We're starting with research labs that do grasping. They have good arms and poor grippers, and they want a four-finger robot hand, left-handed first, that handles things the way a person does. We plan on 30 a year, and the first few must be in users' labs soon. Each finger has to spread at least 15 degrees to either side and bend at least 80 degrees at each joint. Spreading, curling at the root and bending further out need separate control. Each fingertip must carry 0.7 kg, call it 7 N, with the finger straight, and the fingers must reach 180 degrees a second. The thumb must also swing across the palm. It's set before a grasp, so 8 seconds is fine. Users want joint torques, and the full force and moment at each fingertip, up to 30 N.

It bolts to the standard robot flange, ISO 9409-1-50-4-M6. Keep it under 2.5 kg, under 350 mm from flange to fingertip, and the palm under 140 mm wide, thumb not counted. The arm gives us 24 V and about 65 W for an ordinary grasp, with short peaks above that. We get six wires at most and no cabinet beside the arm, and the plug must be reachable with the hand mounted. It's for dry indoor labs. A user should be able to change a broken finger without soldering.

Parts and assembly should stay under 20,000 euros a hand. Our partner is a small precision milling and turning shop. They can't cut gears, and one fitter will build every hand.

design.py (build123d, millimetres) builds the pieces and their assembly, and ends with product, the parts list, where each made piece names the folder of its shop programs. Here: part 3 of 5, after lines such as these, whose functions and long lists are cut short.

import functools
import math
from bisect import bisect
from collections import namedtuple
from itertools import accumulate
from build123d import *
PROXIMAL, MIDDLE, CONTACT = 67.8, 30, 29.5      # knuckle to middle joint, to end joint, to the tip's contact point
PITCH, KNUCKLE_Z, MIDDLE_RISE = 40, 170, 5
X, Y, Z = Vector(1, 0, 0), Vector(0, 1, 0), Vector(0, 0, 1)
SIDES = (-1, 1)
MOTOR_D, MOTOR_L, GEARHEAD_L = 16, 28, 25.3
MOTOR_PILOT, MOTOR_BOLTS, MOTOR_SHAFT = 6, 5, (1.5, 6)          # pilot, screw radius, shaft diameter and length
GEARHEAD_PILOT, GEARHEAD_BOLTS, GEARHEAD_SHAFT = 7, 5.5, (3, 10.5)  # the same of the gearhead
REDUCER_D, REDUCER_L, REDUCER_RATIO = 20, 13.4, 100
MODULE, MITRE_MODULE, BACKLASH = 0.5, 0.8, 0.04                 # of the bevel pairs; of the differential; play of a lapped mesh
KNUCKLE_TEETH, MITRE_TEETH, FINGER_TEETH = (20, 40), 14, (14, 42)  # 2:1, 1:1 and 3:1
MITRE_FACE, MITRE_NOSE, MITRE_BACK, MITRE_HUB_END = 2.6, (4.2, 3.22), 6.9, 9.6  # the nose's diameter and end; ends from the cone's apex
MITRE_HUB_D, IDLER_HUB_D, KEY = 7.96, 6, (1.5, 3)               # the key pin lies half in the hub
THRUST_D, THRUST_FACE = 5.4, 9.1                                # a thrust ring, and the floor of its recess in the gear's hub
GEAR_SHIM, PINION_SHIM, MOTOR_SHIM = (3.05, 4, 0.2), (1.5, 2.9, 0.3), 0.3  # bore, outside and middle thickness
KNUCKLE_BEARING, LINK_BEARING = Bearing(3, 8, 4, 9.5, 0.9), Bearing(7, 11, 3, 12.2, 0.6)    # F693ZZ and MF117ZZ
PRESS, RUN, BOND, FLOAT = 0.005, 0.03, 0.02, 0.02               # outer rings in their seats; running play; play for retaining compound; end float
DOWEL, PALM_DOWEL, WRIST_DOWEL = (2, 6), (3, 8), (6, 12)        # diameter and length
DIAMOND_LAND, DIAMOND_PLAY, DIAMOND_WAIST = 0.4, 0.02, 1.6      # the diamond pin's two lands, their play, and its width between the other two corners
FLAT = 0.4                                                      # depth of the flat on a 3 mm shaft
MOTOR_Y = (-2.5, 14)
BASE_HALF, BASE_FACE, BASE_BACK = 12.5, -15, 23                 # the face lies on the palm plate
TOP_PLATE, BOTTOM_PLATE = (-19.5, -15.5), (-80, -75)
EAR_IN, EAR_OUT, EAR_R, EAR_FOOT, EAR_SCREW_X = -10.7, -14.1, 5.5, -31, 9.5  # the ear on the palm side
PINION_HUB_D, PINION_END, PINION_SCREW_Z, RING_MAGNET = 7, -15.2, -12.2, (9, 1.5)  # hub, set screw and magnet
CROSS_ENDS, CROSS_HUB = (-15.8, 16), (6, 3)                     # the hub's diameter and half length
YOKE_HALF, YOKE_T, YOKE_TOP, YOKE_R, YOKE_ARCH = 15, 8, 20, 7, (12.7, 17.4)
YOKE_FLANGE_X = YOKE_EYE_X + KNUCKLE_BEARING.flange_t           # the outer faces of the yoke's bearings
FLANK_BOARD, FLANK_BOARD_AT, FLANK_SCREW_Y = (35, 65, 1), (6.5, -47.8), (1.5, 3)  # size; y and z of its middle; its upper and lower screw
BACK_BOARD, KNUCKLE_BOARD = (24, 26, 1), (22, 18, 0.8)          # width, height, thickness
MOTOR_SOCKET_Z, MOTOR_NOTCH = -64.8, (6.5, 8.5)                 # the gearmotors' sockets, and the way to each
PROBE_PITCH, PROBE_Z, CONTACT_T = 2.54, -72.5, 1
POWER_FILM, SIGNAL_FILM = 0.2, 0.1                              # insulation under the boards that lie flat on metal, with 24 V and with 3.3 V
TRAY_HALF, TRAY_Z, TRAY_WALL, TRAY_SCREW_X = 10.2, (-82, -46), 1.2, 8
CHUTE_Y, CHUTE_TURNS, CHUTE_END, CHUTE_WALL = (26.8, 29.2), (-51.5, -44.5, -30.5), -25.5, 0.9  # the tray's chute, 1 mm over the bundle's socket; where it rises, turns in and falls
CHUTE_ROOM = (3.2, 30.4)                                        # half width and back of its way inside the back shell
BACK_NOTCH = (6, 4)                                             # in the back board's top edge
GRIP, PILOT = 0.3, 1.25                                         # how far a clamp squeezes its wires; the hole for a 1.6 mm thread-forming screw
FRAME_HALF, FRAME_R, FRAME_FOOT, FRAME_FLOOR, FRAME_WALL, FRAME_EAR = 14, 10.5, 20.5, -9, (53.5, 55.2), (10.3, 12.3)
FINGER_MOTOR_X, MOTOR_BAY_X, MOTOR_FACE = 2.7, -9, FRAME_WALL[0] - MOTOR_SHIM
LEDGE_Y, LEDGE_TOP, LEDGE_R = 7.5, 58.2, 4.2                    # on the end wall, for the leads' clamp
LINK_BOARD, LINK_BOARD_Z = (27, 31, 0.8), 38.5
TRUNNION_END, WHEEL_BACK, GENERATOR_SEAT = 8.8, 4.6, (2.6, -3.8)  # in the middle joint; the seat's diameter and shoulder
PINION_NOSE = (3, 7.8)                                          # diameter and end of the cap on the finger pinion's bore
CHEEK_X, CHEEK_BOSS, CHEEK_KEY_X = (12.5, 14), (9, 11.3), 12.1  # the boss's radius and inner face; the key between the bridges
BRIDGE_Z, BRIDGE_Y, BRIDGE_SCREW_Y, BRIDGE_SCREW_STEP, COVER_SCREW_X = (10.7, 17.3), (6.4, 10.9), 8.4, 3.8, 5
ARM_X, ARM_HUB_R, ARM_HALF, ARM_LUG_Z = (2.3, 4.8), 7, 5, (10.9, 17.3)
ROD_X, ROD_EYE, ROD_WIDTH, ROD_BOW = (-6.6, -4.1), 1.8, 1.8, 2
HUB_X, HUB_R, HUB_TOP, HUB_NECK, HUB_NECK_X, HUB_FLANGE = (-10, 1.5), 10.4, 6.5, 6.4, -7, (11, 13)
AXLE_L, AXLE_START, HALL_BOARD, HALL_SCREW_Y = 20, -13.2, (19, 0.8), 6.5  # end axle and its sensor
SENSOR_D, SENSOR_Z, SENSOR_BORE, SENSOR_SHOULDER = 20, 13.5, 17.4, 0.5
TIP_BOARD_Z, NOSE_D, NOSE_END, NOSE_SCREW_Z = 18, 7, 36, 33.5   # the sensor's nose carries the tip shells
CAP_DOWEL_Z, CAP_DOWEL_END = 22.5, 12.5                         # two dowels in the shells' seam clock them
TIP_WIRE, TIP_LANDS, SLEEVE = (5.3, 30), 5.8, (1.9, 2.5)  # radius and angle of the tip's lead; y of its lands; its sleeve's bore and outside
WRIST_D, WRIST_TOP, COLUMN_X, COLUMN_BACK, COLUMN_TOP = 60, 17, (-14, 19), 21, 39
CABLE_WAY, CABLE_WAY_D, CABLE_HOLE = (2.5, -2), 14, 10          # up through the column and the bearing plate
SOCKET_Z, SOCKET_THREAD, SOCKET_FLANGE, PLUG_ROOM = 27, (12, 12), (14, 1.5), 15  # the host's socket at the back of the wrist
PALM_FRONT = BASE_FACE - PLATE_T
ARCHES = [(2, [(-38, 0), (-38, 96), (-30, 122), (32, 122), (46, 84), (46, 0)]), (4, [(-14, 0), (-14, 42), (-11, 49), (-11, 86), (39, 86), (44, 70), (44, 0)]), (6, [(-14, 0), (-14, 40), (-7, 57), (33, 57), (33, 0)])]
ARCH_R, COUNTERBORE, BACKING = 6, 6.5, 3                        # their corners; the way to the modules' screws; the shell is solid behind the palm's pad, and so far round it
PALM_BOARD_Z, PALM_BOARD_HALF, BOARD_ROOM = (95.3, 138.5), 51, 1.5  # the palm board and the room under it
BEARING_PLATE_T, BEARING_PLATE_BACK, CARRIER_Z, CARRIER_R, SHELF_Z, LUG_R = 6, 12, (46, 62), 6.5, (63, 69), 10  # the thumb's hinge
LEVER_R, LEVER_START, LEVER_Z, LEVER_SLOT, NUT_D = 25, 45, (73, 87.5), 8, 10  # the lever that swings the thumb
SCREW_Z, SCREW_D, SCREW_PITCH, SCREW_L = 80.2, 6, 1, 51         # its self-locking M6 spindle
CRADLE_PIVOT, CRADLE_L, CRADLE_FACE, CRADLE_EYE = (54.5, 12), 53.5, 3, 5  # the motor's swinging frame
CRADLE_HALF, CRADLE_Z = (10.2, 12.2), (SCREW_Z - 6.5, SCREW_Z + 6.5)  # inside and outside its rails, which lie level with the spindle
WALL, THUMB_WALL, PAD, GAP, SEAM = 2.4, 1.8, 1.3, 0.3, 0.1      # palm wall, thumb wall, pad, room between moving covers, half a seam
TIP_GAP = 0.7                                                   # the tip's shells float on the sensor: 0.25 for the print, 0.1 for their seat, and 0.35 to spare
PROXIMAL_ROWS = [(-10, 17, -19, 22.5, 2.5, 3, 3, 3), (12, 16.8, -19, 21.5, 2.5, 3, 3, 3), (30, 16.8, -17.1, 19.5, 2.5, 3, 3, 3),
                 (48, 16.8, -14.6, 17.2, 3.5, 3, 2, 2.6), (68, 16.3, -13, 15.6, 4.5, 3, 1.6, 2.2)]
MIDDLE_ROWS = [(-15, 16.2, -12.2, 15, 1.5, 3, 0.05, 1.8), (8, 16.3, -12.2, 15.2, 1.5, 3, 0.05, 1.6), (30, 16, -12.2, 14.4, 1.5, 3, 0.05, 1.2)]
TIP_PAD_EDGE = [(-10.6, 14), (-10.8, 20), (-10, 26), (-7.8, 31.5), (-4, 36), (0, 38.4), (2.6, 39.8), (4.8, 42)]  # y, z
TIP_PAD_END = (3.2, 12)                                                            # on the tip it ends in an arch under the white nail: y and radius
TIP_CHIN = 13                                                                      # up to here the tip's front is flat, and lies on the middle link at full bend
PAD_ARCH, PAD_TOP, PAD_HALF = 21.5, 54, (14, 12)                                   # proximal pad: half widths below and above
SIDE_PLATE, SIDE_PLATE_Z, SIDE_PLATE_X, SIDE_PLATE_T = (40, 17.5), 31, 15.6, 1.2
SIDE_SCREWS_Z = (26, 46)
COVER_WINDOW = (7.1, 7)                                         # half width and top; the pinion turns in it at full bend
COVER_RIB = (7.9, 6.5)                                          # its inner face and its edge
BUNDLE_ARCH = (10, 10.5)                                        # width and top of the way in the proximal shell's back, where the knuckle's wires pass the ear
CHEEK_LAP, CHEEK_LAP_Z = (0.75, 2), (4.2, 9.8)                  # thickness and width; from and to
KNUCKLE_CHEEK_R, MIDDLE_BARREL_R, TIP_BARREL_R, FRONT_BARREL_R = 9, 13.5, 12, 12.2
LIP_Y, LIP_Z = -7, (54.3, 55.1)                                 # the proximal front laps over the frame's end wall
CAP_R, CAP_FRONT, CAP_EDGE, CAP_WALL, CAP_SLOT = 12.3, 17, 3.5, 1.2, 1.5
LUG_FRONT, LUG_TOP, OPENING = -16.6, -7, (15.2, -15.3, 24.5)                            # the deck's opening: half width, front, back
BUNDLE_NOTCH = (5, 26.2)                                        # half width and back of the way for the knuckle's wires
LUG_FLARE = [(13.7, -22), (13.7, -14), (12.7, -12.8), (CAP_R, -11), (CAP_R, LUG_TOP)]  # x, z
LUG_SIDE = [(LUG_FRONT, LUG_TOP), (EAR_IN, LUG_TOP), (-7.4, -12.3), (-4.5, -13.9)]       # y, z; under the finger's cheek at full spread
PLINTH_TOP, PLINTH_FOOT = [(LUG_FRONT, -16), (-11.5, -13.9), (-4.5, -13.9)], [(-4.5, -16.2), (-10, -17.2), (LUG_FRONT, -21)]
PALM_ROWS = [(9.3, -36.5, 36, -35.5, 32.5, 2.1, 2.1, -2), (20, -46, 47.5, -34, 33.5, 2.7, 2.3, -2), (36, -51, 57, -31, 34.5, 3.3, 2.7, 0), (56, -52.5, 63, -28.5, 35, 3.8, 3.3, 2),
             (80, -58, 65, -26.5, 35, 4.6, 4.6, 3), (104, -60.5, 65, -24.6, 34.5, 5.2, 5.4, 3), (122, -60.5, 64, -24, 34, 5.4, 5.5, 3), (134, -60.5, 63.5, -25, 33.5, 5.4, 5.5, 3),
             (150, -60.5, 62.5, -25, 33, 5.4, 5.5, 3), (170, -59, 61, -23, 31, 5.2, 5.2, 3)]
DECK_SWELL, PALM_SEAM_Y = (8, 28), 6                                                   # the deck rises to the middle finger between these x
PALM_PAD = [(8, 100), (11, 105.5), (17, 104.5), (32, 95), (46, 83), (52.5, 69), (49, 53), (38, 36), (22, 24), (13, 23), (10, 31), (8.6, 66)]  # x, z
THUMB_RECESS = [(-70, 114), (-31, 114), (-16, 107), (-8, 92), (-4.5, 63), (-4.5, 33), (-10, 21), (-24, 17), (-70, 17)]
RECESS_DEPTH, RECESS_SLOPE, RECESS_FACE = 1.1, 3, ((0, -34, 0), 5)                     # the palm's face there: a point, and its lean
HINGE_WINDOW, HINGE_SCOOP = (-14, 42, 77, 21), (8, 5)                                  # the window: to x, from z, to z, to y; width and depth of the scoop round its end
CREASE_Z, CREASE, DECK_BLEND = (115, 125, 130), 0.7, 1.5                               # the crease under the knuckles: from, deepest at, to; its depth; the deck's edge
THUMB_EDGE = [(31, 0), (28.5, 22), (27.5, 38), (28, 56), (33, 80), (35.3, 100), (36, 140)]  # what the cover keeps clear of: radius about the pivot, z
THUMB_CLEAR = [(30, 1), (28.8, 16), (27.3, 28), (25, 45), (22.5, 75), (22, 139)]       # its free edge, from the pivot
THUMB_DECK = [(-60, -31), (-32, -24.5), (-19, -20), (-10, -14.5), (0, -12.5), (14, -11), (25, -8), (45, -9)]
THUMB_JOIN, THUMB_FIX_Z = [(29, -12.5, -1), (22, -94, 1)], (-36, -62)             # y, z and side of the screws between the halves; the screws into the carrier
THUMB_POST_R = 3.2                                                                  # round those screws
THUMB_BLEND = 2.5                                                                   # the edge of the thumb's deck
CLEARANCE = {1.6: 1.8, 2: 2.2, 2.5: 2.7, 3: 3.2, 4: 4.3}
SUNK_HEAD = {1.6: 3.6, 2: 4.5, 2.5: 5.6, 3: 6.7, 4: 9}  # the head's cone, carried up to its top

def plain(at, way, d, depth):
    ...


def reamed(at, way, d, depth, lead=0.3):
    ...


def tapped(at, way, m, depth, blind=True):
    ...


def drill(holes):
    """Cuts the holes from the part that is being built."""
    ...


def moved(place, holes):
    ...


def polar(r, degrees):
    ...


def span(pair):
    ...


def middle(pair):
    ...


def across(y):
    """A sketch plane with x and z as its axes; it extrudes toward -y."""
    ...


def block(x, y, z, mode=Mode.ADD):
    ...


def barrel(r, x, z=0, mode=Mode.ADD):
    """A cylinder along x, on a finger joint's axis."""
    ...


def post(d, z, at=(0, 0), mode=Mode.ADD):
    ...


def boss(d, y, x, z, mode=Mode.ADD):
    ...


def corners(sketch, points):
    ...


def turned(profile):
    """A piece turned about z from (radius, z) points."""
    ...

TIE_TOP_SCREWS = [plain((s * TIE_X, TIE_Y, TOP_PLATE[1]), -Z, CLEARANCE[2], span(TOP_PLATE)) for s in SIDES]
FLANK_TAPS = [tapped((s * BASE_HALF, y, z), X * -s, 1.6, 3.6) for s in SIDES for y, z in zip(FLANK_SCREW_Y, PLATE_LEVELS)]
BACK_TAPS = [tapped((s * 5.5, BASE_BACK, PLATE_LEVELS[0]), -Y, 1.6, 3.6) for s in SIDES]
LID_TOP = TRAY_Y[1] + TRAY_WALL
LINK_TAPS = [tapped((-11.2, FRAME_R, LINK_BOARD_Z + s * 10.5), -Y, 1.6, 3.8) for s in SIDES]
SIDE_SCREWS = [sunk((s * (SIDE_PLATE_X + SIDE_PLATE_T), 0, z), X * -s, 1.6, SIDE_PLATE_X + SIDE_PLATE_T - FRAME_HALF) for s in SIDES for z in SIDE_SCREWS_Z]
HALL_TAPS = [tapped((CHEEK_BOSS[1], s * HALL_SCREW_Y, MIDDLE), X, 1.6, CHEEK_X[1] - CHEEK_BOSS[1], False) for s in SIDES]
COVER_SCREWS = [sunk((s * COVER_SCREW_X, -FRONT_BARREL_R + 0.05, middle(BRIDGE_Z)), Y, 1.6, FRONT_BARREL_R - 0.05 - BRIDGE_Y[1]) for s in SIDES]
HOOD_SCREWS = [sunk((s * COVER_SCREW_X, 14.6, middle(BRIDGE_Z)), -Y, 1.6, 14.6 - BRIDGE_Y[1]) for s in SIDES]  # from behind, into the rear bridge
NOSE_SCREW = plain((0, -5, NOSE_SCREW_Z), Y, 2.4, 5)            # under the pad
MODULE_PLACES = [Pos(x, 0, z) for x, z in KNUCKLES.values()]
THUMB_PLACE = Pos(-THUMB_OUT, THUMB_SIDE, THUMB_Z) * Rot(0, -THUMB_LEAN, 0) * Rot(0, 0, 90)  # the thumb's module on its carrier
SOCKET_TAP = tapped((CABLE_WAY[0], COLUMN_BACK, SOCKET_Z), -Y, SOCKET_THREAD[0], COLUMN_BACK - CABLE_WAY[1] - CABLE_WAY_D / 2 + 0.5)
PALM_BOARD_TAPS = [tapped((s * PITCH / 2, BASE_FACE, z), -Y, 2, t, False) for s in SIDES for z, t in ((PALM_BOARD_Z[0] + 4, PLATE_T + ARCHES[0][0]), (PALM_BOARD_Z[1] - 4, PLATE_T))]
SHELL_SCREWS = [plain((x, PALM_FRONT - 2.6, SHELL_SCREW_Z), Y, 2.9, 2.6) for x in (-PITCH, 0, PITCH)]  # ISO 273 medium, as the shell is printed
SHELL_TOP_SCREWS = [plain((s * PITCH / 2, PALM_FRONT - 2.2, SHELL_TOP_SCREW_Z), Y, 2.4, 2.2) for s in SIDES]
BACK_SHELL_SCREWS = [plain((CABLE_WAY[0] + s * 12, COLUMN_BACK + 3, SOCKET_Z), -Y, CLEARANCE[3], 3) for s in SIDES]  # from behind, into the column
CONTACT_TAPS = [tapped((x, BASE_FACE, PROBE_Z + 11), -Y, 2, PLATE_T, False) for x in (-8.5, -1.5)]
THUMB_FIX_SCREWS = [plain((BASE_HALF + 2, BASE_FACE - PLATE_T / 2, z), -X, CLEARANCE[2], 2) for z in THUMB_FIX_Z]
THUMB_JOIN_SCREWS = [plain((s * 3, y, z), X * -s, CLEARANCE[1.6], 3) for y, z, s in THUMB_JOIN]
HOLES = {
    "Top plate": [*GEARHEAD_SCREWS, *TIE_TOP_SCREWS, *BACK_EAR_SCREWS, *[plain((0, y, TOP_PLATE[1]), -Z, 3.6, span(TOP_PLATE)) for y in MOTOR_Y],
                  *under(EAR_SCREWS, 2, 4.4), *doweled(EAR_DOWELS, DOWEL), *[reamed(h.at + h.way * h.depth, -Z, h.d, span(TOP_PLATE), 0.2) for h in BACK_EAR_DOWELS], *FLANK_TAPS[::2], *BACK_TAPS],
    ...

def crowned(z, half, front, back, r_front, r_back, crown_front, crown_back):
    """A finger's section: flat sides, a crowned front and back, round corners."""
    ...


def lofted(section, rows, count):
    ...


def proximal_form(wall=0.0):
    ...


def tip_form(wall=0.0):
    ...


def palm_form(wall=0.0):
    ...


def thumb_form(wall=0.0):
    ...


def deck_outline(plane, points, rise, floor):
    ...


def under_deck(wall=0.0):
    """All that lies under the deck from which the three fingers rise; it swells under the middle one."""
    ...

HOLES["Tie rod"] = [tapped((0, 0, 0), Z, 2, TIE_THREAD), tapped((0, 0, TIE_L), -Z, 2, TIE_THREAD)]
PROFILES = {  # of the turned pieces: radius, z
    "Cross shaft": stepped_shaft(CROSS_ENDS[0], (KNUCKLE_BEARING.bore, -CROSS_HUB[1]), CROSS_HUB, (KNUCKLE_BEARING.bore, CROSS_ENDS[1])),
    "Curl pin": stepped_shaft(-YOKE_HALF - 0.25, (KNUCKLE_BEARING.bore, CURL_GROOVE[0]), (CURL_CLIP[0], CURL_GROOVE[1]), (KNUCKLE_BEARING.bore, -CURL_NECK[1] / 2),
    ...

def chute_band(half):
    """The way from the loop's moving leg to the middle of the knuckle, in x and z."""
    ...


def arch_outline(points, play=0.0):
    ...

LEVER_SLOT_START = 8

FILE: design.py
def make_thumb_lever():
    """Forked at its end for the nut; its underside passes over the two optical limit sensors."""
    with BuildPart() as lever:
        with BuildSketch(Plane.XY.offset(LEVER_Z[0])):
            with Locations(polar(LEVER_R / 2, LEVER_START)):
                SlotCenterToCenter(LEVER_R, 2 * CARRIER_R, rotation=LEVER_START)
        extrude(amount=span(LEVER_Z))
        with Locations(Rot(0, 0, LEVER_START)):
            block((LEVER_SLOT_START, 2 * LEVER_R), (-LEVER_R, LEVER_R), (SCREW_Z - LEVER_SLOT / 2, SCREW_Z + LEVER_SLOT / 2), Mode.SUBTRACT)
        drill(HOLES["Thumb lever"])
    return lever.part


def make_thumb_nut():
    with BuildPart() as nut:
        add(turned(PROFILES["Thumb nut"]))
        drill(HOLES["Thumb nut"])
    return nut.part


def make_motor_cradle():
    """A frame round the thumb motor. It swings on its pin, on the spindle's axis, so that the spindle follows the lever's arc; the motor's pilot drops into the slot."""
    (inner, outer), front, pilot = CRADLE_HALF, -CRADLE_L - CRADLE_FACE, GEARHEAD_PILOT / 2 + 0.05
    with BuildPart() as cradle:
        with BuildSketch(Plane.XY.offset(CRADLE_Z[0])):
            with BuildLine():
                side = Polyline(polar(CRADLE_EYE, 25), (-2, outer), (front, outer), (front, -outer), (-2, -outer), polar(CRADLE_EYE, -25))
                ThreePointArc(side @ 1, (CRADLE_EYE, 0), side @ 0)
            make_face()
            with Locations((-middle((CRADLE_EYE, CRADLE_L)), 0)):
                RectangleRounded(CRADLE_L - CRADLE_EYE, 2 * inner, inner - MOTOR_D / 2, mode=Mode.SUBTRACT)
        extrude(amount=span(CRADLE_Z), dir=Z)
        block((front, -CRADLE_L), (-pilot, pilot), (SCREW_Z - pilot, CRADLE_Z[1]), Mode.SUBTRACT)
        drill(HOLES["Motor cradle"])
    return cradle.part


def make_cradle_pin():
    """A post: its spigot stands in the shelf, and a screw from below draws its shoulder down."""
    with BuildPart() as pin:
        add(turned(PROFILES["Cradle pin"]))
        drill(HOLES["Cradle pin"])
    return pin.part


# ================================================================ boards
def facing(origin, x_dir, z_dir):
    return Plane(origin, x_dir, z_dir).location


BOARD_PLACES = {
    "Motor board": facing((-BASE_HALF, *FLANK_BOARD_AT), -Y, -X),
    "Controller board": facing((BASE_HALF, *FLANK_BOARD_AT), Y, X),
    "Back board": facing((0, BASE_BACK, TOP_PLATE[1] + 0.3 - BACK_BOARD[1] / 2), -X, Y),
    "Knuckle board": Pos(0, 3, TOP_PLATE[1] + SIGNAL_FILM),
    "Link board": facing((0, FRAME_R, LINK_BOARD_Z), -X, Y),
    "Hall board": facing((CHEEK_BOSS[1] - SIGNAL_FILM, 0, MIDDLE), -Y, -X),
    "Tip board": Pos(0, 0, TIP_BOARD_Z),
    "Palm board": facing((0, BASE_FACE + POWER_FILM, middle(PALM_BOARD_Z)), -X, Y),
    "Contact board": facing((0, BASE_FACE + POWER_FILM, PROBE_Z + 8), -X, Y),
}
BOARD_SCREWS = {"Motor board": FLANK_TAPS[:2], "Controller board": FLANK_TAPS[2:], "Back board": BACK_TAPS, "Knuckle board": TIE_TOP_SCREWS, "Link board": LINK_TAPS,
                "Hall board": HALL_TAPS, "Palm board": PALM_BOARD_TAPS, "Contact board": CONTACT_TAPS}


def board(name, outline, thickness):
    with BuildPart() as bare:
        extrude(outline, amount=thickness, dir=Z)
        for h in moved(BOARD_PLACES[name].inverse(), BOARD_SCREWS.get(name, [])):
            post(CLEARANCE[h.tap] if h.tap else h.d, (0, thickness), (h.at.X, h.at.Y), Mode.SUBTRACT)
    return bare.part


def oblong(width, height, *_):
    with BuildSketch(mode=Mode.PRIVATE) as outline:
        RectangleRounded(width, height, 1)
    return outline.sketch


def disc(d):
    with BuildSketch(mode=Mode.PRIVATE) as outline:
        Circle(d / 2)
    return outline.sketch


def make_motor_board():
    with BuildSketch() as outline:
        add(oblong(*FLANK_BOARD))
        with Locations(*[(FLANK_BOARD_AT[0] - y, -FLANK_BOARD[1] / 2) for y in MOTOR_Y]):  # the gearmotors' flat cables come out here
            RectangleRounded(MOTOR_NOTCH[0], 2 * MOTOR_NOTCH[1], 1, mode=Mode.SUBTRACT)
    return board("Motor board", outline.sketch, FLANK_BOARD[2])


def make_controller_board():
    return board("Controller board", oblong(*FLANK_BOARD), FLANK_BOARD[2])


def make_back_board():
    with BuildSketch() as outline:
        add(oblong(*BACK_BOARD))
        with Locations((0, BACK_BOARD[1] / 2)):  # the knuckle's bundle passes here
            RectangleRounded(BACK_NOTCH[0], 2 * BACK_NOTCH[1], 1, mode=Mode.SUBTRACT)
    return board("Back board", outline.sketch, BACK_BOARD[2])


def make_knuckle_board():
    with BuildSketch() as outline:
        add(oblong(*KNUCKLE_BOARD))
        with Locations(*[(0, y - BOARD_PLACES["Knuckle board"].position.Y + way * 5) for y, way in zip(MOTOR_Y, SIDES)]):
            SlotCenterToCenter(10, RING_MAGNET[0] + 0.6, rotation=90, mode=Mode.SUBTRACT)
    return board("Knuckle board", outline.sketch, KNUCKLE_BOARD[2])


def make_link_board():
    return board("Link board", oblong(*LINK_BOARD), LINK_BOARD[2])


def make_hall_board():
    return board("Hall board", disc(HALL_BOARD[0]), HALL_BOARD[1])


def make_tip_board():
    """Lies on the spring's pads; its lead and the gauges' wires come up through the notches, and are soldered before the cap goes on."""
    with BuildSketch() as outline:
        Circle(SENSOR_BORE / 2 - SENSOR_SHOULDER - 0.1)
        with PolarLocations(SENSOR_BORE / 2, 2, TIP_WIRE[1]):
            SlotCenterToCenter(SENSOR_BORE - 2 * TIP_WIRE[0] - 1, SLEEVE[1], mode=Mode.SUBTRACT)
    return board("Tip board", outline.sketch, HALL_BOARD[1])


def make_palm_board():
    with BuildSketch() as outline:
        add(oblong(2 * PALM_BOARD_HALF, span(PALM_BOARD_Z)))
        with Locations((0, -span(PALM_BOARD_Z) / 2)):  # the middle finger's bottom plate stands higher
            RectangleRounded(2 * BASE_HALF + 3, 2 * MIDDLE_RISE, 1, mode=Mode.SUBTRACT)
    return board("Palm board", outline.sketch, CONTACT_T)


def make_contact_board():
    return board("Contact board", oblong(2 * BASE_HALF - 2, 20), CONTACT_T)


def film(bare, thickness):
    """The insulation under a board has the board's outline and holes, and hangs from its origin."""
    with BuildPart() as sheet:
        extrude(bare.faces().sort_by(Axis.Z)[0], amount=thickness, dir=-Z)
    return sheet.part


def make_palm_film():
    return film(make_palm_board(), POWER_FILM)


def make_contact_film():
    return film(make_contact_board(), POWER_FILM)


def make_knuckle_film():
    return film(make_knuckle_board(), SIGNAL_FILM)


def make_hall_film():
    return film(make_hall_board(), SIGNAL_FILM)


# ================================================================ covers and pads
SKELETON = FRAME_HALF + 0.2  # half width of the room inside the finger shells
TIP_ROOM = TIP_BARREL_R + TIP_GAP
WIDE = (-40, 40)


def side_view(points, half=30):
    """An outline in y and z, drawn across the finger."""
    with BuildPart(mode=Mode.PRIVATE) as prism:
        with BuildSketch(Plane.YZ):
            Polygon(*points, align=None)
        extrude(amount=half, both=True)
    return prism.part


def make_knuckle_cap():
    """Turns with the cross shaft: a disc in the palm's lug below, a barrel that the yoke rides over above. Pushed, its thick middle leans on the ear."""
    face = EAR_OUT - 0.2

    def dome(wall):
        front, r = wall - CAP_FRONT, CAP_R - wall
        with BuildPart(mode=Mode.PRIVATE) as form:
            with BuildSketch() as section:
                Polygon((0, front), (r, front), (r, EAR_IN - 0.5 + wall), (0, EAR_IN - 0.5 + wall), align=None)
                fillet(corners(section, [(r, front)]), CAP_EDGE - wall)
            revolve(axis=Axis.Y, revolution_arc=180)
            block(WIDE, (face, 0), (-CAP_R - 1, 0), Mode.SUBTRACT)
            with BuildSketch():
                add(section.sketch)
                mirror(about=Plane.YZ)
            revolve(axis=Axis((0, 0, 0), -X), revolution_arc=80 + wall)
            if wall:
                block(WIDE, (-CAP_FRONT, face), WIDE, Mode.SUBTRACT)
        return form.part

    with BuildPart() as cap:
        add(dome(0))
        add(dome(CAP_WALL), mode=Mode.SUBTRACT)
        boss(KNUCKLE_BEARING.bore + 0.15, (face, CROSS_ENDS[0] - 0.1), 0, 0, Mode.SUBTRACT)
        block((-CAP_SLOT / 2, CAP_SLOT / 2), (-CAP_FRONT, 0), (8.5, CAP_FRONT), Mode.SUBTRACT)
    return cap.part


@functools.cache
def proximal_pad_room():
    low, high = PAD_HALF
    with BuildPart(mode=Mode.PRIVATE) as room:
        with BuildSketch(across(-8)):
            with BuildLine():
                side = Polyline((low, PAD_ARCH - 3.2), (high, PAD_TOP), (-high, PAD_TOP), (-low, PAD_ARCH - 3.2))
                ThreePointArc(side @ 1, (0, PAD_ARCH + 0.8), side @ 0)
            make_face()
        extrude(amount=20, dir=-Y)
        add(proximal_form(PAD), mode=Mode.SUBTRACT)
    return room.part


def make_proximal_pad():
    with BuildPart() as pad:
        add(proximal_form())
        add(proximal_pad_room(), mode=Mode.INTERSECT)
    return pad.part


def side_plate_outline(grow=0.0):
    with BuildSketch(mode=Mode.PRIVATE) as outline:
        with Locations((0, SIDE_PLATE_Z)):
            RectangleRounded(SIDE_PLATE[1] + 2 * grow, SIDE_PLATE[0] + 2 * grow, 8 + grow)
    return outline.sketch


def make_side_plate():
    """Lies in a recess across the seam, and so keys and clamps both proximal shells to the frame."""
    with BuildPart() as plate:
        extrude(Plane.YZ.offset(SIDE_PLATE_X) * side_plate_outline(), amount=SIDE_PLATE_T)
        drill(SIDE_SCREWS[2:])
    return plate.part


@functools.cache
def proximal_sleeve():
    back = [(z, FRAME_HALF + 0.02, FRAME_FLOOR - 1.7, b - 1.4, 0.5, 2, 0.05, cb - 0.6) for z, w, f, b, rf, rb, cf, cb in PROXIMAL_ROWS]
    end, cheek_r = FRAME_WALL[1], KNUCKLE_CHEEK_R
    with BuildPart(mode=Mode.PRIVATE) as sleeve:
        add(proximal_form())
        with BuildSketch(Plane.YZ):
            with BuildLine():
                edge = Polyline(polar(cheek_r, 203), (-14.3, 17.6), (-25, 19), (-25, end - 3.5), (-11, end - 0.1), (0, end - 0.1), (0, PROXIMAL - 1.5), (25, PROXIMAL - 1.5), (25, -1), (13, -2.5), polar(cheek_r, 310))
                ThreePointArc(edge @ 1, (0, -cheek_r), edge @ 0)
            make_face()
        extrude(amount=20, both=True, mode=Mode.INTERSECT)
        barrel(MIDDLE_BARREL_R + GAP, WIDE, PROXIMAL, Mode.SUBTRACT)
        with BuildSketch(across(-8)):  # the arch over the knuckle cap
            with BuildLine():
                side = Polyline((YOKE_HALF, PAD_ARCH - 4.4), (YOKE_HALF, -12), (-YOKE_HALF, -12), (-YOKE_HALF, PAD_ARCH - 4.4))
                ThreePointArc(side @ 1, (0, PAD_ARCH), side @ 0)
            make_face()
        extrude(amount=20, dir=-Y, mode=Mode.SUBTRACT)
        add(lofted(crowned, [(r[0] + math.copysign(1, r[0]), *r[1:]) for r in back], 5), mode=Mode.SUBTRACT)
        block((-YOKE_HALF - GAP, YOKE_HALF + GAP), (-14, 15.5), (-12, YOKE_TOP - 2.5), Mode.SUBTRACT)
        add(proximal_pad_room(), mode=Mode.SUBTRACT)
        for side in SIDES:
            rim = (side * YOKE_FLANGE_X, side * (YOKE_HALF + GAP))  # each cheek rests on its bearing's flange, on the axis
            barrel(KNUCKLE_BEARING.flange_d / 2, rim)
            barrel(KNUCKLE_BEARING.outside / 2 - 0.7, rim, mode=Mode.SUBTRACT)
            extrude(Plane.YZ.offset(side * SIDE_PLATE_X) * side_plate_outline(0.15), amount=side * 3, mode=Mode.SUBTRACT)
        extrude(Plane.YZ * (side_plate_outline(0.15) & oblong(40, 2 * (YOKE_TOP - 2.5))), amount=20, both=True, mode=Mode.SUBTRACT)  # open beside the yoke
        for z in SIDE_SCREWS_Z:
            barrel(1.1, WIDE, z, Mode.SUBTRACT)
    return sleeve.part


def half(whole, plane, keep):
    with BuildPart(mode=Mode.PRIVATE) as part:
        add(whole)
        split(bisect_by=plane, keep=keep)
    return part.part


def cheek_laps(grow, mode):
    """Tongues on the front cheeks that lie under the back cheeks, so that neither can be prised out."""
    for side in SIDES:
        block((side * (YOKE_HALF + GAP - grow), side * (YOKE_HALF + GAP + CHEEK_LAP[0] + grow)), (-0.5, CHEEK_LAP[1] + grow), (CHEEK_LAP_Z[0] - grow, CHEEK_LAP_Z[1] + grow), mode)


def make_proximal_front():
    with BuildPart() as shell:
        add(half(proximal_sleeve(), across(-SEAM), Keep.TOP))
        cheek_laps(0, Mode.ADD)
        with BuildSketch(Plane.XY.offset(LIP_Z[0])) as lip:
            with Locations((0, LIP_Y)):
                Rectangle(2 * (FRAME_EAR[0] - GAP), FRAME_R + LIP_Y + 0.5, align=(Align.CENTER, Align.MAX))
            fillet(lip.vertices().group_by(Axis.Y)[-1], LEDGE_R - GAP)
        extrude(amount=span(LIP_Z))
    return shell.part


def make_proximal_back():
    with BuildPart() as shell:
        add(half(proximal_sleeve(), across(SEAM), Keep.BOTTOM))
        cheek_laps(SEAM, Mode.SUBTRACT)
        with BuildSketch(across(FRAME_R)):
            SlotOverall(2 * BUNDLE_ARCH[1], BUNDLE_ARCH[0], rotation=90)
        extrude(amount=20, dir=Y, mode=Mode.SUBTRACT)
    return shell.part


@functools.cache
def middle_sleeve():
    with BuildPart(mode=Mode.PRIVATE) as sleeve:
        add(lofted(crowned, MIDDLE_ROWS, 4))
        with BuildSketch(Plane.YZ):
            Circle(MIDDLE_BARREL_R)
            Polygon((-20, 0.5), (20, 0.5), (20, MIDDLE - 1.5), (0, MIDDLE - 1.5), (0, MIDDLE - TIP_ROOM), (-20, MIDDLE - TIP_ROOM), align=None)
            with Locations((0, MIDDLE)):
                Circle(TIP_ROOM, mode=Mode.SUBTRACT)
        extrude(amount=20, both=True, mode=Mode.INTERSECT)
    return sleeve.part


def make_middle_shell():
    """Back and sides: round cheeks and a hood over the middle joint. Two bosses stand on the rear bridge."""
    with BuildPart() as shell:
        add(middle_sleeve())
        add(side_view([(-20, 40), (-20, -20), (20, -20), (20, -4.5), (11.3, -4.5), (12.2, 0), (12.2, 40)], SKELETON), mode=Mode.SUBTRACT)
        for h in HOOD_SCREWS:
            boss(4.4, (BRIDGE_Y[1], 13), h.at.X, h.at.Z)
        drill([*HOOD_SCREWS, *[plain(h.at, Y, h.sink, 1) for h in HOOD_SCREWS]])
    return shell.part


def make_middle_cover():
    """The palm side: narrow between the frame's ears, with a window for the pinion."""
    narrow, wide, low = FRAME_EAR[0] - GAP, SKELETON - 0.1, -3.5
    with BuildPart() as cover:
        with BuildSketch(across(-BRIDGE_Y[1])):
            side = [COVER_WINDOW, (COVER_WINDOW[0], low), (narrow, low), (narrow, BRIDGE_Z[0] + 0.1), (wide, BRIDGE_Z[0] + 0.1), (wide, MIDDLE - TIP_ROOM)]
            Polygon(*side, *[(-x, z) for x, z in side[::-1]], align=None)
        extrude(amount=-COVER_SCREWS[0].at.Y - BRIDGE_Y[1], dir=-Y)
        with BuildSketch(Plane.YZ):
            Circle(FRONT_BARREL_R)
            Rectangle(2 * FRONT_BARREL_R, MIDDLE, align=(Align.CENTER, Align.MIN))
        extrude(amount=20, both=True, mode=Mode.INTERSECT)
        barrel(BRIDGE_Y[1] + GAP, (0, FRAME_EAR[0]), mode=Mode.SUBTRACT)  # clear of the bevel wheel
        for side in SIDES:  # a rib under each leg butts on the bridge; the left one leans on the circular spline when pushed
            block((side * COVER_RIB[0], side * narrow), (-BRIDGE_Y[1] - 2 * GAP, -COVER_RIB[1]), (low, BRIDGE_Z[0] - 0.05))
        barrel(REDUCER_D / 2 + GAP, (-FRAME_EAR[0], 0), mode=Mode.SUBTRACT)
        drill(COVER_SCREWS)
    return cover.part


def before_pad_edge():
    """All that lies on the palm side of the tip pad's edge."""
    (low, _), (high, _) = TIP_PAD_EDGE[0], TIP_PAD_EDGE[-1]
    with BuildPart(mode=Mode.PRIVATE) as room:
        with BuildSketch(Plane.YZ):
            with BuildLine():
                edge = Spline(*TIP_PAD_EDGE)
                Polyline(edge @ 1, (high, 50), (-25, 50), (-25, 0), (low, 0), edge @ 0)
            make_face()
        extrude(amount=WIDE[1], both=True)
    return room.part


@functools.cache
def tip_pad_room():
    end, r = TIP_PAD_END
    with BuildPart(mode=Mode.PRIVATE) as room:
        add(before_pad_edge())
        with BuildSketch(Plane.XY.offset(TIP_PAD_EDGE[0][1])):
            with Locations((0, end - r)):
                Circle(r)
            with Locations((0, end - r / 2)):
                Rectangle(span(WIDE), 2 * r, align=(Align.CENTER, Align.MAX))
        extrude(amount=WIDE[1], mode=Mode.INTERSECT)
        add(tip_form(PAD), mode=Mode.SUBTRACT)
    return room.part


def make_tip_pad():
    with BuildPart() as pad:
        add(tip_form())
        add(tip_pad_room(), mode=Mode.INTERSECT)
    return pad.part


@functools.cache
def tip_sleeve():
    """Touches only the sensor's cap, and stays TIP_GAP off the middle link."""
    inner, chin, room, reach = TIP_BARREL_R - 1, 0.05 - TIP_BARREL_R, FRAME_HALF + TIP_GAP, FRAME_R + TIP_GAP
    wider = lambda x: (x[0] - TIP_GAP, x[1] + TIP_GAP)
    with BuildPart(mode=Mode.PRIVATE) as sleeve:
        add(tip_form())
        with BuildSketch(Plane.YZ):
            Circle(TIP_BARREL_R)
            Polygon((chin, 0), (0, 0), (0, 0.5), (20, 0.5), (20, 50), (-25, 50), (-25, TIP_CHIN + 0.4), (chin, TIP_CHIN), align=None)
        extrude(amount=20, both=True, mode=Mode.INTERSECT)
        with BuildSketch(Plane.YZ):
            Circle(inner)
            Polygon((-inner + 0.1, 0), (-inner + 0.1, reach), (3, reach), (3, 0), align=None)
            Polygon((0, 0), (-14, -8), (-14, -20), (14, -20), (14, -4.4), align=None)
        extrude(amount=room, both=True, mode=Mode.SUBTRACT)
        block((-HUB_R, HUB_R), (0, inner - 0.1), (0, reach), Mode.SUBTRACT)
        for side in SIDES:  # the lip at the back ends short of the cheeks
            beside = (side * (CHEEK_X[0] - TIP_GAP), side * room)
            barrel(reach, beside, mode=Mode.SUBTRACT)
            block(beside, (0, 20), (-20, 0.5), Mode.SUBTRACT)
        for x, top in (((-FRAME_HALF, -CHEEK_BOSS[1]), reach), ((HALL_BOARD_X, FRAME_HALF), reach), (ARM_X, ARM_HALF + TIP_GAP), (ROD_X, 2)):
            block(wider(x), (-20, 0), (-20, top), Mode.SUBTRACT)  # slots for the cheeks, the drive arm and the rod
        barrel(DOWEL[0] / 2, [s * (CAP_DOWEL_END + GAP) for s in SIDES], CAP_DOWEL_Z, Mode.SUBTRACT)
        post(SENSOR_D + 2 * TIP_GAP, (HUB_FLANGE[0] - TIP_GAP, SENSOR_Z), mode=Mode.SUBTRACT)  # free of the flange, so that all load passes the sensor
        add(turned([(0, SENSOR_Z - 1), (SENSOR_D / 2 + 0.1, SENSOR_Z - 1), (SENSOR_D / 2 + 0.1, CONTACT - 1.45), (SENSOR_D / 2 - 1.45, CONTACT + 0.1), (NOSE_D / 2 + 0.02, CONTACT + 0.1),
                    (NOSE_D / 2 + 0.02, NOSE_END + 0.3), (0, NOSE_END + 0.3)]), mode=Mode.SUBTRACT)
        add(tip_pad_room(), mode=Mode.SUBTRACT)
        drill([NOSE_SCREW, plain(NOSE_SCREW.at, -Y, 4.5, 15), plain((0, 0, NOSE_SCREW_Z), Y, 1.75, 8.4)])
    return sleeve.part


HALL_BOARD_X = CHEEK_BOSS[1] - SIGNAL_FILM - HALL_BOARD[1]


def make_tip_front():
    """The pad hides its screw, and is peeled off and renewed to reach it."""
    return half(tip_sleeve(), across(-SEAM), Keep.TOP)


def make_tip_back():
    return half(tip_sleeve(), across(SEAM), Keep.BOTTOM)


def knuckle_opening(mode=Mode.SUBTRACT):
    wide, front, back = OPENING
    block((-wide, wide), (front, back), (TOP_PLATE[0] - 4, 5), mode)
    block((-BUNDLE_NOTCH[0], BUNDLE_NOTCH[0]), (back, BUNDLE_NOTCH[1]), (TOP_PLATE[0], 5), mode)


@functools.cache
def lug():
    """The wall in front of a knuckle, in which the cap turns; its sides run down into a plinth on the deck."""
    ceiling, front = TOP_PLATE[1] + 0.65, OPENING[1] - 0.01
    with BuildPart(mode=Mode.PRIVATE) as wall:
        with BuildSketch(across(LUG_FRONT)):
            Polygon(*LUG_FLARE, *[(-x, z) for x, z in LUG_FLARE[::-1]], align=None)
        extrude(amount=-LUG_FRONT, dir=Y)
        add(side_view([*LUG_SIDE, *PLINTH_FOOT]), mode=Mode.INTERSECT)
        add(side_view([*PLINTH_TOP, *PLINTH_FOOT], OPENING[0] + CAP_WALL))
        block((CAP_WALL - CAP_R, CAP_R - CAP_WALL), (front, 0), (-30, 0), Mode.SUBTRACT)
        block((-BASE_HALF - 0.2, BASE_HALF + 0.2), (front, 0), (-30, ceiling), Mode.SUBTRACT)
        block((-OPENING[0] - 0.01, OPENING[0] + 0.01), (EAR_IN - 0.8, 0), (-30, ceiling), Mode.SUBTRACT)
        boss(2 * (CAP_R + GAP), (-20, 0), 0, 0, Mode.SUBTRACT)
    return wall.part


def palm_pad_outline():
    with BuildSketch(mode=Mode.PRIVATE) as outline:
        with BuildLine():
            Spline(*PALM_PAD, periodic=True)
        make_face()
    return outline.sketch


@functools.cache
def palm_pad_room():
    with BuildPart(mode=Mode.PRIVATE) as room:
        extrude(across(-8) * palm_pad_outline(), amount=40, dir=-Y)
        add(palm_form(PAD), mode=Mode.SUBTRACT)
    return room.part


def recess_face():
    return Plane(RECESS_FACE[0], X, Vector(0, *polar(1, 180 - RECESS_FACE[1])))


def thumb_recess():
    """The shallow field that the thumb's cover sweeps, with a sloping edge."""
    face, high = recess_face(), span((THUMB_RECESS[-1][1], THUMB_RECESS[0][1]))
    with BuildPart(mode=Mode.PRIVATE) as room:
        for out, grow in ((15, RECESS_SLOPE), (RECESS_SLOPE, RECESS_SLOPE), (-RECESS_SLOPE, -RECESS_SLOPE), (-20, -RECESS_SLOPE)):
            points = [(x + grow, z + grow * (2 * (z - THUMB_RECESS[-1][1]) / high - 1)) for x, z in THUMB_RECESS]
            with BuildSketch(face.offset(out)):
                with BuildLine():
                    edge = Spline(*points[1:-1], tangents=(X, -X))
                    Polyline(edge @ 1, points[-1], points[0], edge @ 0)
                make_face()
        loft(ruled=True)
        add(palm_form(RECESS_DEPTH), mode=Mode.SUBTRACT)
    return room.part


def palm_crease():
    """A shallow valley across the palm, which runs out at both sides."""
    (low, line, high), (_, left, right, front, _, fullness, _, widest) = CREASE_Z, min(PALM_ROWS, key=lambda row: abs(row[0] - CREASE_Z[1]))
    with BuildPart(mode=Mode.PRIVATE) as valley:
        for share in (-0.93, -0.85, -0.7, -0.5, -0.25, 0, 0.25, 0.5, 0.7, 0.85, 0.93):
            y = widest + (front - widest) * (1 - abs(share) ** fullness) ** (1 / fullness) - 2 * CREASE * (abs(share) > 0.9)
            with BuildSketch(Plane.YZ.offset(middle((left, right)) + share * (right - left) / 2)):
                Polygon((y + CREASE, line), (y - 2 * CREASE, high), (-40, high), (-40, low), (y - CREASE, low), align=None)
        loft()
    return valley.part


def hinge_window():
    """The thumb's carrier swings out through it."""
    right, low, high, back = HINGE_WINDOW
    with BuildPart(mode=Mode.PRIVATE) as window:
        with BuildSketch(across(back)):
            with Locations((right - 40, middle((low, high)))):
                RectangleRounded(80, high - low, 5)
        extrude(amount=70)
    return window.part


def hinge_scoop(wall=0.0):
    """The dish round the window's end."""
    (right, low, high, _), (wide, deep) = HINGE_WINDOW, HINGE_SCOOP
    with BuildPart(mode=Mode.PRIVATE) as scoop:
        for out, grow in ((-deep, -0.5), (1, wide)):
            with BuildSketch(recess_face().offset(out - wall)):
                with Locations((right - 9, middle((low, high)))):
                    SlotOverall(high - low - 4 + grow, 18 + 2 * grow, rotation=90)
        loft()
    return scoop.part


def make_palm_pad():
    with BuildPart() as pad:
        add(palm_form())
        add(palm_pad_room(), mode=Mode.INTERSECT)
    return pad.part

@functools.cache
def palm_hull():
    with BuildPart(mode=Mode.PRIVATE) as inside:
        add(palm_form(WALL))
        add(under_deck(WALL - 0.6), mode=Mode.INTERSECT)
    with BuildPart(mode=Mode.PRIVATE) as hull:
        add(palm_form())
        add(under_deck(), mode=Mode.INTERSECT)
        fillet(hull.faces().sort_by(Axis.Z)[-1].edges(), DECK_BLEND)
        add(inside.part, mode=Mode.SUBTRACT)
        with Locations(*MODULE_PLACES):
            knuckle_opening()
        add(hinge_window(), mode=Mode.SUBTRACT)
    return hull.part


def make_palm_shell():
    """Behind the pad it is solid, and lies on the palm plate."""
    with BuildPart() as backing:
        with BuildSketch(across(PALM_FRONT)):
            add(palm_pad_outline())
            offset(amount=BACKING)
        extrude(amount=20, dir=-Y)
        for high, points in ARCHES:
            extrude(arch_outline(points, GAP), amount=high, dir=-Y, mode=Mode.SUBTRACT)
        add(palm_form(WALL - 0.5), mode=Mode.INTERSECT)
    with BuildPart() as bosses:
        for h in SHELL_SCREWS + SHELL_TOP_SCREWS:
            boss(7, (PALM_FRONT - 4.6, PALM_FRONT), h.at.X, h.at.Z)
        add(under_deck(0.5), mode=Mode.INTERSECT)
    with BuildPart() as dish:
        add(hinge_scoop(THUMB_WALL))
        add(palm_form(WALL - 0.5), mode=Mode.INTERSECT)
        block((HINGE_WINDOW[0] - 40, HINGE_WINDOW[0] + 0.1), WIDE, (0, KNUCKLE_Z), Mode.SUBTRACT)
    with BuildPart() as shell:
        add(half(palm_hull(), across(PALM_SEAM_Y - SEAM), Keep.TOP))
        add([dish.part, backing.part])
        add(palm_pad_room(), mode=Mode.SUBTRACT)
        for hollow in (thumb_recess(), palm_crease(), hinge_scoop()):
            add(hollow, mode=Mode.SUBTRACT)
        add([place * lug() for place in MODULE_PLACES])
        add(bosses.part)
        drill([*SHELL_SCREWS, *SHELL_TOP_SCREWS, *[plain(h.at, -Y, 5, 8) for h in SHELL_SCREWS + SHELL_TOP_SCREWS]])
    return shell.part


def make_back_shell():
    """Two posts reach between the modules to the palm plate, two more stand on the wrist's column, beside the well for the host's plug."""
    with BuildPart() as posts:
        for h in SHELL_TOP_SCREWS:
            boss(6, (BASE_FACE, 40), h.at.X, h.at.Z)
        for h in BACK_SHELL_SCREWS:
            boss(8, (COLUMN_BACK, 40), h.at.X, h.at.Z)
        boss(PLUG_ROOM + 3, (COLUMN_BACK, 40), CABLE_WAY[0], SOCKET_Z)
        add(palm_form(PAD), mode=Mode.INTERSECT)
    with BuildPart() as shell:
        add(half(palm_hull(), across(PALM_SEAM_Y + SEAM), Keep.BOTTOM))
        add(posts.part)
        with Locations(MODULE_PLACES[0]):  # room for the corner of the index finger's tray
            block((-TRAY_HALF - 2 * GAP, 0), (BASE_BACK, LID_TOP + 2 * GAP), (TRAY_Z[0] - 2 * GAP, TRAY_Z[1] + 2 * GAP), Mode.SUBTRACT)
        for place in MODULE_PLACES[::2]:  # and for the outer fingers' chutes
            extrude(place * chute_band(CHUTE_ROOM[0]), amount=CHUTE_ROOM[1] - CHUTE_Y[1], dir=Y, mode=Mode.SUBTRACT)
        drill([*BACK_SHELL_SCREWS, plain(SOCKET_TAP.at, Y, PLUG_ROOM, 25), *[plain(h.at, Y, 6, 25) for h in BACK_SHELL_SCREWS], *[plain((h.at.X, BASE_FACE, h.at.Z), Y, 1.75, 8) for h in SHELL_TOP_SCREWS]])
    return shell.part


@functools.cache
def thumb_hull():
    def capped(wall):
        with BuildPart(mode=Mode.PRIVATE) as body:
            add(thumb_form(wall))
            extrude(deck_outline(Plane.YZ.offset(WIDE[0]), THUMB_DECK, -wall, -140), amount=span(WIDE), dir=X, mode=Mode.INTERSECT)
            if not wall:
                fillet(body.faces().sort_by(Axis.Z)[-1].edges(), THUMB_BLEND)
        return body.part

    def section(points, right):
        with BuildSketch(Plane.XZ, mode=Mode.PRIVATE) as outline:
            with BuildLine():
                edge = Spline(*[(-r, z) for r, z in points])
                Polyline(edge @ 1, (right, points[-1][1]), (right, points[0][1]), edge @ 0)
            make_face()
        return outline.sketch

    with BuildPart(mode=Mode.PRIVATE) as swept:  # where the palm is, seen from the swinging cover
        revolve(section(THUMB_EDGE, 0), axis=Axis.Z, revolution_arc=60)
        extrude(section(THUMB_EDGE, 0), amount=50, dir=Y)
        extrude(section(THUMB_CLEAR, 40), amount=49, both=True)
    with BuildPart(mode=Mode.PRIVATE) as posts:
        for y, z, _ in THUMB_JOIN:
            with Locations((0, y, 0)):
                barrel(THUMB_POST_R, WIDE, z)
        for h in THUMB_FIX_SCREWS:
            with Locations((0, h.at.Y, 0)):
                barrel(THUMB_POST_R, (BASE_HALF, 40), h.at.Z)
        add(capped(THUMB_WALL / 2), mode=Mode.INTERSECT)
    with BuildPart(mode=Mode.PRIVATE) as hull:
        add(capped(0))
        add(capped(THUMB_WALL), mode=Mode.SUBTRACT)
        add(THUMB_PLACE.inverse() * swept.part, mode=Mode.SUBTRACT)
        add(posts.part)
        knuckle_opening()
        add(lug())
        drill([*THUMB_FIX_SCREWS, *THUMB_JOIN_SCREWS, *[plain(h.at, -h.way, 2 * h.d, 25) for h in THUMB_FIX_SCREWS + THUMB_JOIN_SCREWS],
               *[plain(h.at + h.way * h.depth, h.way, PILOT, 8) for h in THUMB_JOIN_SCREWS]])
    return hull.part


def make_thumb_front():
    return half(thumb_hull(), Plane.YZ, Keep.BOTTOM)


def make_thumb_back():
    return half(thumb_hull(), Plane.YZ, Keep.TOP)


# ================================================================ bought parts, to their catalogue sizes
SOCKET, CONE_POINT, FORMING_PITCH = {1.6: 1.5, 2: 1.5, 2.5: 2, 3: 2.5, 4: 3}, 0.25, 0.64  # keys; the flat on a cone point, in diameters; of a 1.6 mm screw for plastics


@functools.cache
def screw(name):
    """A standard screw, such as "ISO4762 M2x8": the origin on the face that bears, the shank toward -z."""
    kind, size = name.split()
    d, length = (float(v) for v in size.lstrip("M").split("x"))
    r, sunk_r = d / 2, SUNK_HEAD.get(d, 0) / 2 - 0.01
    point, taper = {"TAPPING": (0.2, 0.8 * d), "ISO4027": (CONE_POINT * r, (1 - CONE_POINT) * r), "ISO4028": (0.7 * r, 1.3 * r)}.get(kind, (0.76 * r, 0.12 * d))
    tip = [(0, -length), (point, -length), *[(point, r - length)] * (kind == "ISO4028"), (r, taper - length)]
    pan_r, pan_h = (0.95 * d, 0.83 * d) if kind == "TAPPING" else (d, 0.8 * d)
    head = {"ISO4762": [(r, 0), (0.75 * d + 0.38, 0), (0.75 * d + 0.38, 0.9 * d), (0.75 * d + 0.23, d)], **dict.fromkeys(("ISO4026", "ISO4027", "ISO4028"), [(r, 0)]),
            "ISO10642": [(r, r - sunk_r), (sunk_r, 0)], **dict.fromkeys(("ISO7046", "FORMING"), [(r, r - sunk_r), (sunk_r - 0.3, -0.3), (sunk_r - 0.3, 0)]),
            **dict.fromkeys(("ISO7045", "TAPPING"), [(r, 0), (pan_r, 0), (pan_r, 0.45 * pan_h), (0.62 * pan_r, pan_h)])}[kind]
    top = head[-1][1]
    with BuildPart() as piece:
        add(turned([*tip, *head, (0, top)]))
        with BuildSketch(Plane.XY.offset(top)):
            if kind in ("ISO7045", "ISO7046", "TAPPING", "FORMING"):
                Rectangle(d, d / 4)
                Rectangle(d / 4, d)
            else:
                RegularPolygon({"ISO4762": SOCKET.get(d), "ISO10642": 0.64 * d}.get(kind, 0.48 * d) / 2, 6, major_radius=False)
        extrude(amount=-0.4 * d, mode=Mode.SUBTRACT)
    return piece.part


def dowel(d, length):
    lead = d / 10
    return turned([(0, 0), (d / 2 - lead, 0), (d / 2, lead), (d / 2, length - lead), (d / 2 - lead, length), (0, length)])


def make_diamond_pin():
    """Its lands, on x, stand across the line to the rod's pin: along that line its head leaves the circular spline's hole 0.05 each way.
    Its shank is short, so retaining compound keeps it from turning or walking in the frame's ear."""
    (d, length), shank = DOWEL, span(FRAME_EAR)
    with BuildPart() as pin:
        add(dowel(d, length))
        with BuildSketch():
            Circle(d)
            with BuildSketch(mode=Mode.SUBTRACT):
                side = [(d / 2, -DIAMOND_LAND / 2), (d / 2, DIAMOND_LAND / 2), (0, DIAMOND_WAIST / 2)]
                Polygon(*side, *[(-x, -y) for x, y in side], align=None)
                Circle((d - DIAMOND_PLAY) / 2, mode=Mode.INTERSECT)
        extrude(amount=length - shank, mode=Mode.SUBTRACT)
    return pin.part


def ring(bore, outside, width):
    return turned([(bore / 2, 0), (outside / 2, 0), (outside / 2, width), (bore / 2, width)])


def spring_pin(d, length):
    """ISO 8752, as it sits in its hole."""
    with BuildPart() as pin:
        add(dowel(d, length))
        post(0.6 * d, (0, length), mode=Mode.SUBTRACT)
        block((0, d), (-0.04 * d, 0.04 * d), (0, length), Mode.SUBTRACT)
    return pin.part


def e_clip(groove, outside, thickness):
    with BuildPart() as clip:
        add(ring(groove, outside, thickness))
        block((0, outside), (-0.42 * groove, 0.42 * groove), (0, thickness), Mode.SUBTRACT)
    return clip.part


def race(bearing):
    return round(bearing.bore + 0.32 * (bearing.outside - bearing.bore), 1)


def inner_ring(bearing):
    return ring(bearing.bore, race(bearing), bearing.width)


def outer_ring(bearing):
    """Its flange stands on z = 0."""
    with BuildPart() as piece:
        add(ring(race(bearing) + 0.1, bearing.outside, bearing.width))
        if bearing.flange_t:
            add(ring(race(bearing) + 0.1, bearing.flange_d, bearing.flange_t))
    return piece.part


def bevel_gear(module, teeth, mate, face, back, bore, hub=None, nose=None, half_turned=False):
    """A straight bevel gear with the apex of its cone at the origin and its back at -back. hub, nose: diameter and end, behind and in front."""
    r, h = module * teeth / 2, module * mate / 2
    cone, length = math.atan2(r, h), math.hypot(r, h)
    toe, tip, root = 1 - face / length, 0.9 * module, -1.2 * module
    spot = lambda up, k=1: (k * (r + up * math.cos(cone)), k * (up * math.sin(cone) - h))
    dish, heel = spot(root - 0.1, toe), spot(root - 0.1)
    front = [(bore / 2, -nose[1]), (nose[0] / 2, -nose[1]), (nose[0] / 2, dish[1])] if nose else [(bore / 2, dish[1])]
    rear = [(hub[0] / 2, -back), (hub[0] / 2, -hub[1]), (bore / 2, -hub[1])] if hub else [(bore / 2, -back)]
    pitch_r, angle = r / math.cos(cone), math.radians(20)  # of the spur gear on the back cone
    base_r, involute = pitch_r * math.cos(angle), lambda a: math.tan(a) - a
    start, end = max(base_r - pitch_r, -tip), tip + 0.15

    def flank(up, side, k):
        """A point of a tooth space's flank, on the plane that cuts the pitch cone at k of its length."""
        half = (math.pi * module + BACKLASH) / 4 / pitch_r - involute(angle) + involute(math.acos(base_r / max(pitch_r + start, pitch_r + up, base_r)))
        at = Vector(*polar(spot(up)[0], side * math.degrees(half) / math.cos(cone)), spot(up)[1])
        return at * (k * length ** 2 / at.dot(Vector(r, 0, -h)))

    def cut(k):
        sides = [edge for s in SIDES for edge in (Edge.make_line(flank(root, s, k), flank(start, s, k)), Edge.make_three_point_arc(*[flank(up, s, k) for up in (start, 0, end)]))]
        return Face(Wire([*sides, *[Edge.make_line(flank(up, -1, k), flank(up, 1, k)) for up in (root, end)]]))

    with BuildPart() as space:
        loft([cut(toe - 0.05), cut(1.1)], ruled=True)
    with BuildPart() as gear:
        add(turned([*front, dish, spot(tip, toe), spot(tip), heel, (heel[0], -back), *rear]))
        with PolarLocations(0, teeth, start_angle=180 / teeth * half_turned):
            add(space.part, mode=Mode.SUBTRACT)
    return gear.part


# Hardened gears from a gear maker, who finishes their bores and hubs: the shop has no bevel gear generator
PINION_SCREW = tapped((PINION_HUB_D / 2, 0, PINION_SCREW_Z), -X, 2, 2.6, False)


def make_knuckle_pinion():
    """The floor of its bore stops on a shim on the gearhead's shaft, which sets the mesh."""
    with BuildPart() as gear:
        add(bevel_gear(MODULE, *KNUCKLE_TEETH, 2.5, 10.8, 1.5, (PINION_HUB_D, -PINION_END), half_turned=True))
        post(GEARHEAD_SHAFT[0] + BOND, (PINION_END, TOP_PLATE[0] + GEARHEAD_SHAFT[1] + PINION_SHIM[2]), mode=Mode.SUBTRACT)
        drill([PINION_SCREW])
    return gear.part


def make_knuckle_wheel():
    """Pressed on a mitre gear's hub, and pinned."""
    with BuildPart() as gear:
        add(bevel_gear(MODULE, *KNUCKLE_TEETH[::-1], 2.5, MITRE_HUB_END + MOTOR_Y[0], MITRE_HUB_D - 0.01))
        post(2 * MITRE_BACK, (-MITRE_BACK - MOTOR_Y[0], 0), mode=Mode.SUBTRACT)
        post(KEY[0], (-10, 0), (MITRE_HUB_D / 2, 0), Mode.SUBTRACT)
    return gear.part


def mitre(*hub):
    return bevel_gear(MITRE_MODULE, MITRE_TEETH, MITRE_TEETH, MITRE_FACE, MITRE_BACK, KNUCKLE_BEARING.bore + RUN, hub, MITRE_NOSE)


def make_mitre_gear():
    with BuildPart() as gear:
        add(mitre(MITRE_HUB_D, MITRE_HUB_END))
        post(THRUST_D + 0.2, (-MITRE_HUB_END, -THRUST_FACE), mode=Mode.SUBTRACT)
        post(KEY[0] + BOND, (-MITRE_HUB_END, KEY[1] - MITRE_HUB_END), (MITRE_HUB_D / 2, 0), Mode.SUBTRACT)
    return gear.part


def make_idler_gear():
    """Its thinner hub runs clear of the yoke."""
    return mitre(IDLER_HUB_D, THRUST_FACE)


def make_finger_pinion():
    """The floor of its bore stops on the motor's shaft; a vent goes through it."""
    end, floor = PROXIMAL - FRAME_WALL[1] - 0.2, PROXIMAL - MOTOR_FACE - MOTOR_SHAFT[1]
    with BuildPart() as gear:
        add(bevel_gear(MODULE, *FINGER_TEETH, 2.2, 11, MOTOR_SHAFT[0] / 3, (4.5, end), PINION_NOSE, half_turned=True))
        post(MOTOR_SHAFT[0] + 0.03, (-end, -floor), mode=Mode.SUBTRACT)
        block((0.57, 1), (-0.6, 0.6), (-end, -floor))  # flat in the bore
    return gear.part


def make_finger_wheel():
    nose = ARM_X[1] + 0.15 - FINGER_MOTOR_X
    with BuildPart() as gear:
        add(bevel_gear(MODULE, *FINGER_TEETH[::-1], 2.2, WHEEL_BACK, 3, nose=(5, nose)))
        block((-1.8, FLAT - 1.52), (-1.2, 1.2), (-WHEEL_BACK, -nose))  # flat in the bore
        drill([reamed((0, 0, -WHEEL_BACK), Z, 2, 1, 0.75)])
    return gear.part


def face_threads(bolts, m):
    return [tapped((s * bolts, 0, 0), -Z, m, 3.6, False) for s in SIDES]


def motor_case(length, pilot, bolts, m, shaft_d, joint=None):
    """A 16 mm motor or gearmotor with its mounting face on z = 0."""
    r = MOTOR_D / 2
    waist = [(r, 0 - joint), (r - 0.5, -joint), (r - 0.5, -joint - 1.5), (r, -joint - 1.5)] if joint else []
    with BuildPart() as case:
        add(turned([(0, -4), (shaft_d / 2 + 0.03, -4), (shaft_d / 2 + 0.03, 1), (pilot / 2, 1), (pilot / 2, 0), (r, 0), *waist, (r, 0.4 - length), (r - 0.4, -length), (0, -length)]))
        drill(face_threads(bolts, m))
    return case.part


def motor_shaft(d, length, flat):
    with BuildPart() as shaft:
        post(d, (-3.95, length))
        block((d / 2 - flat, d), (-d, d), (1.5, length), Mode.SUBTRACT)
    return shaft.part
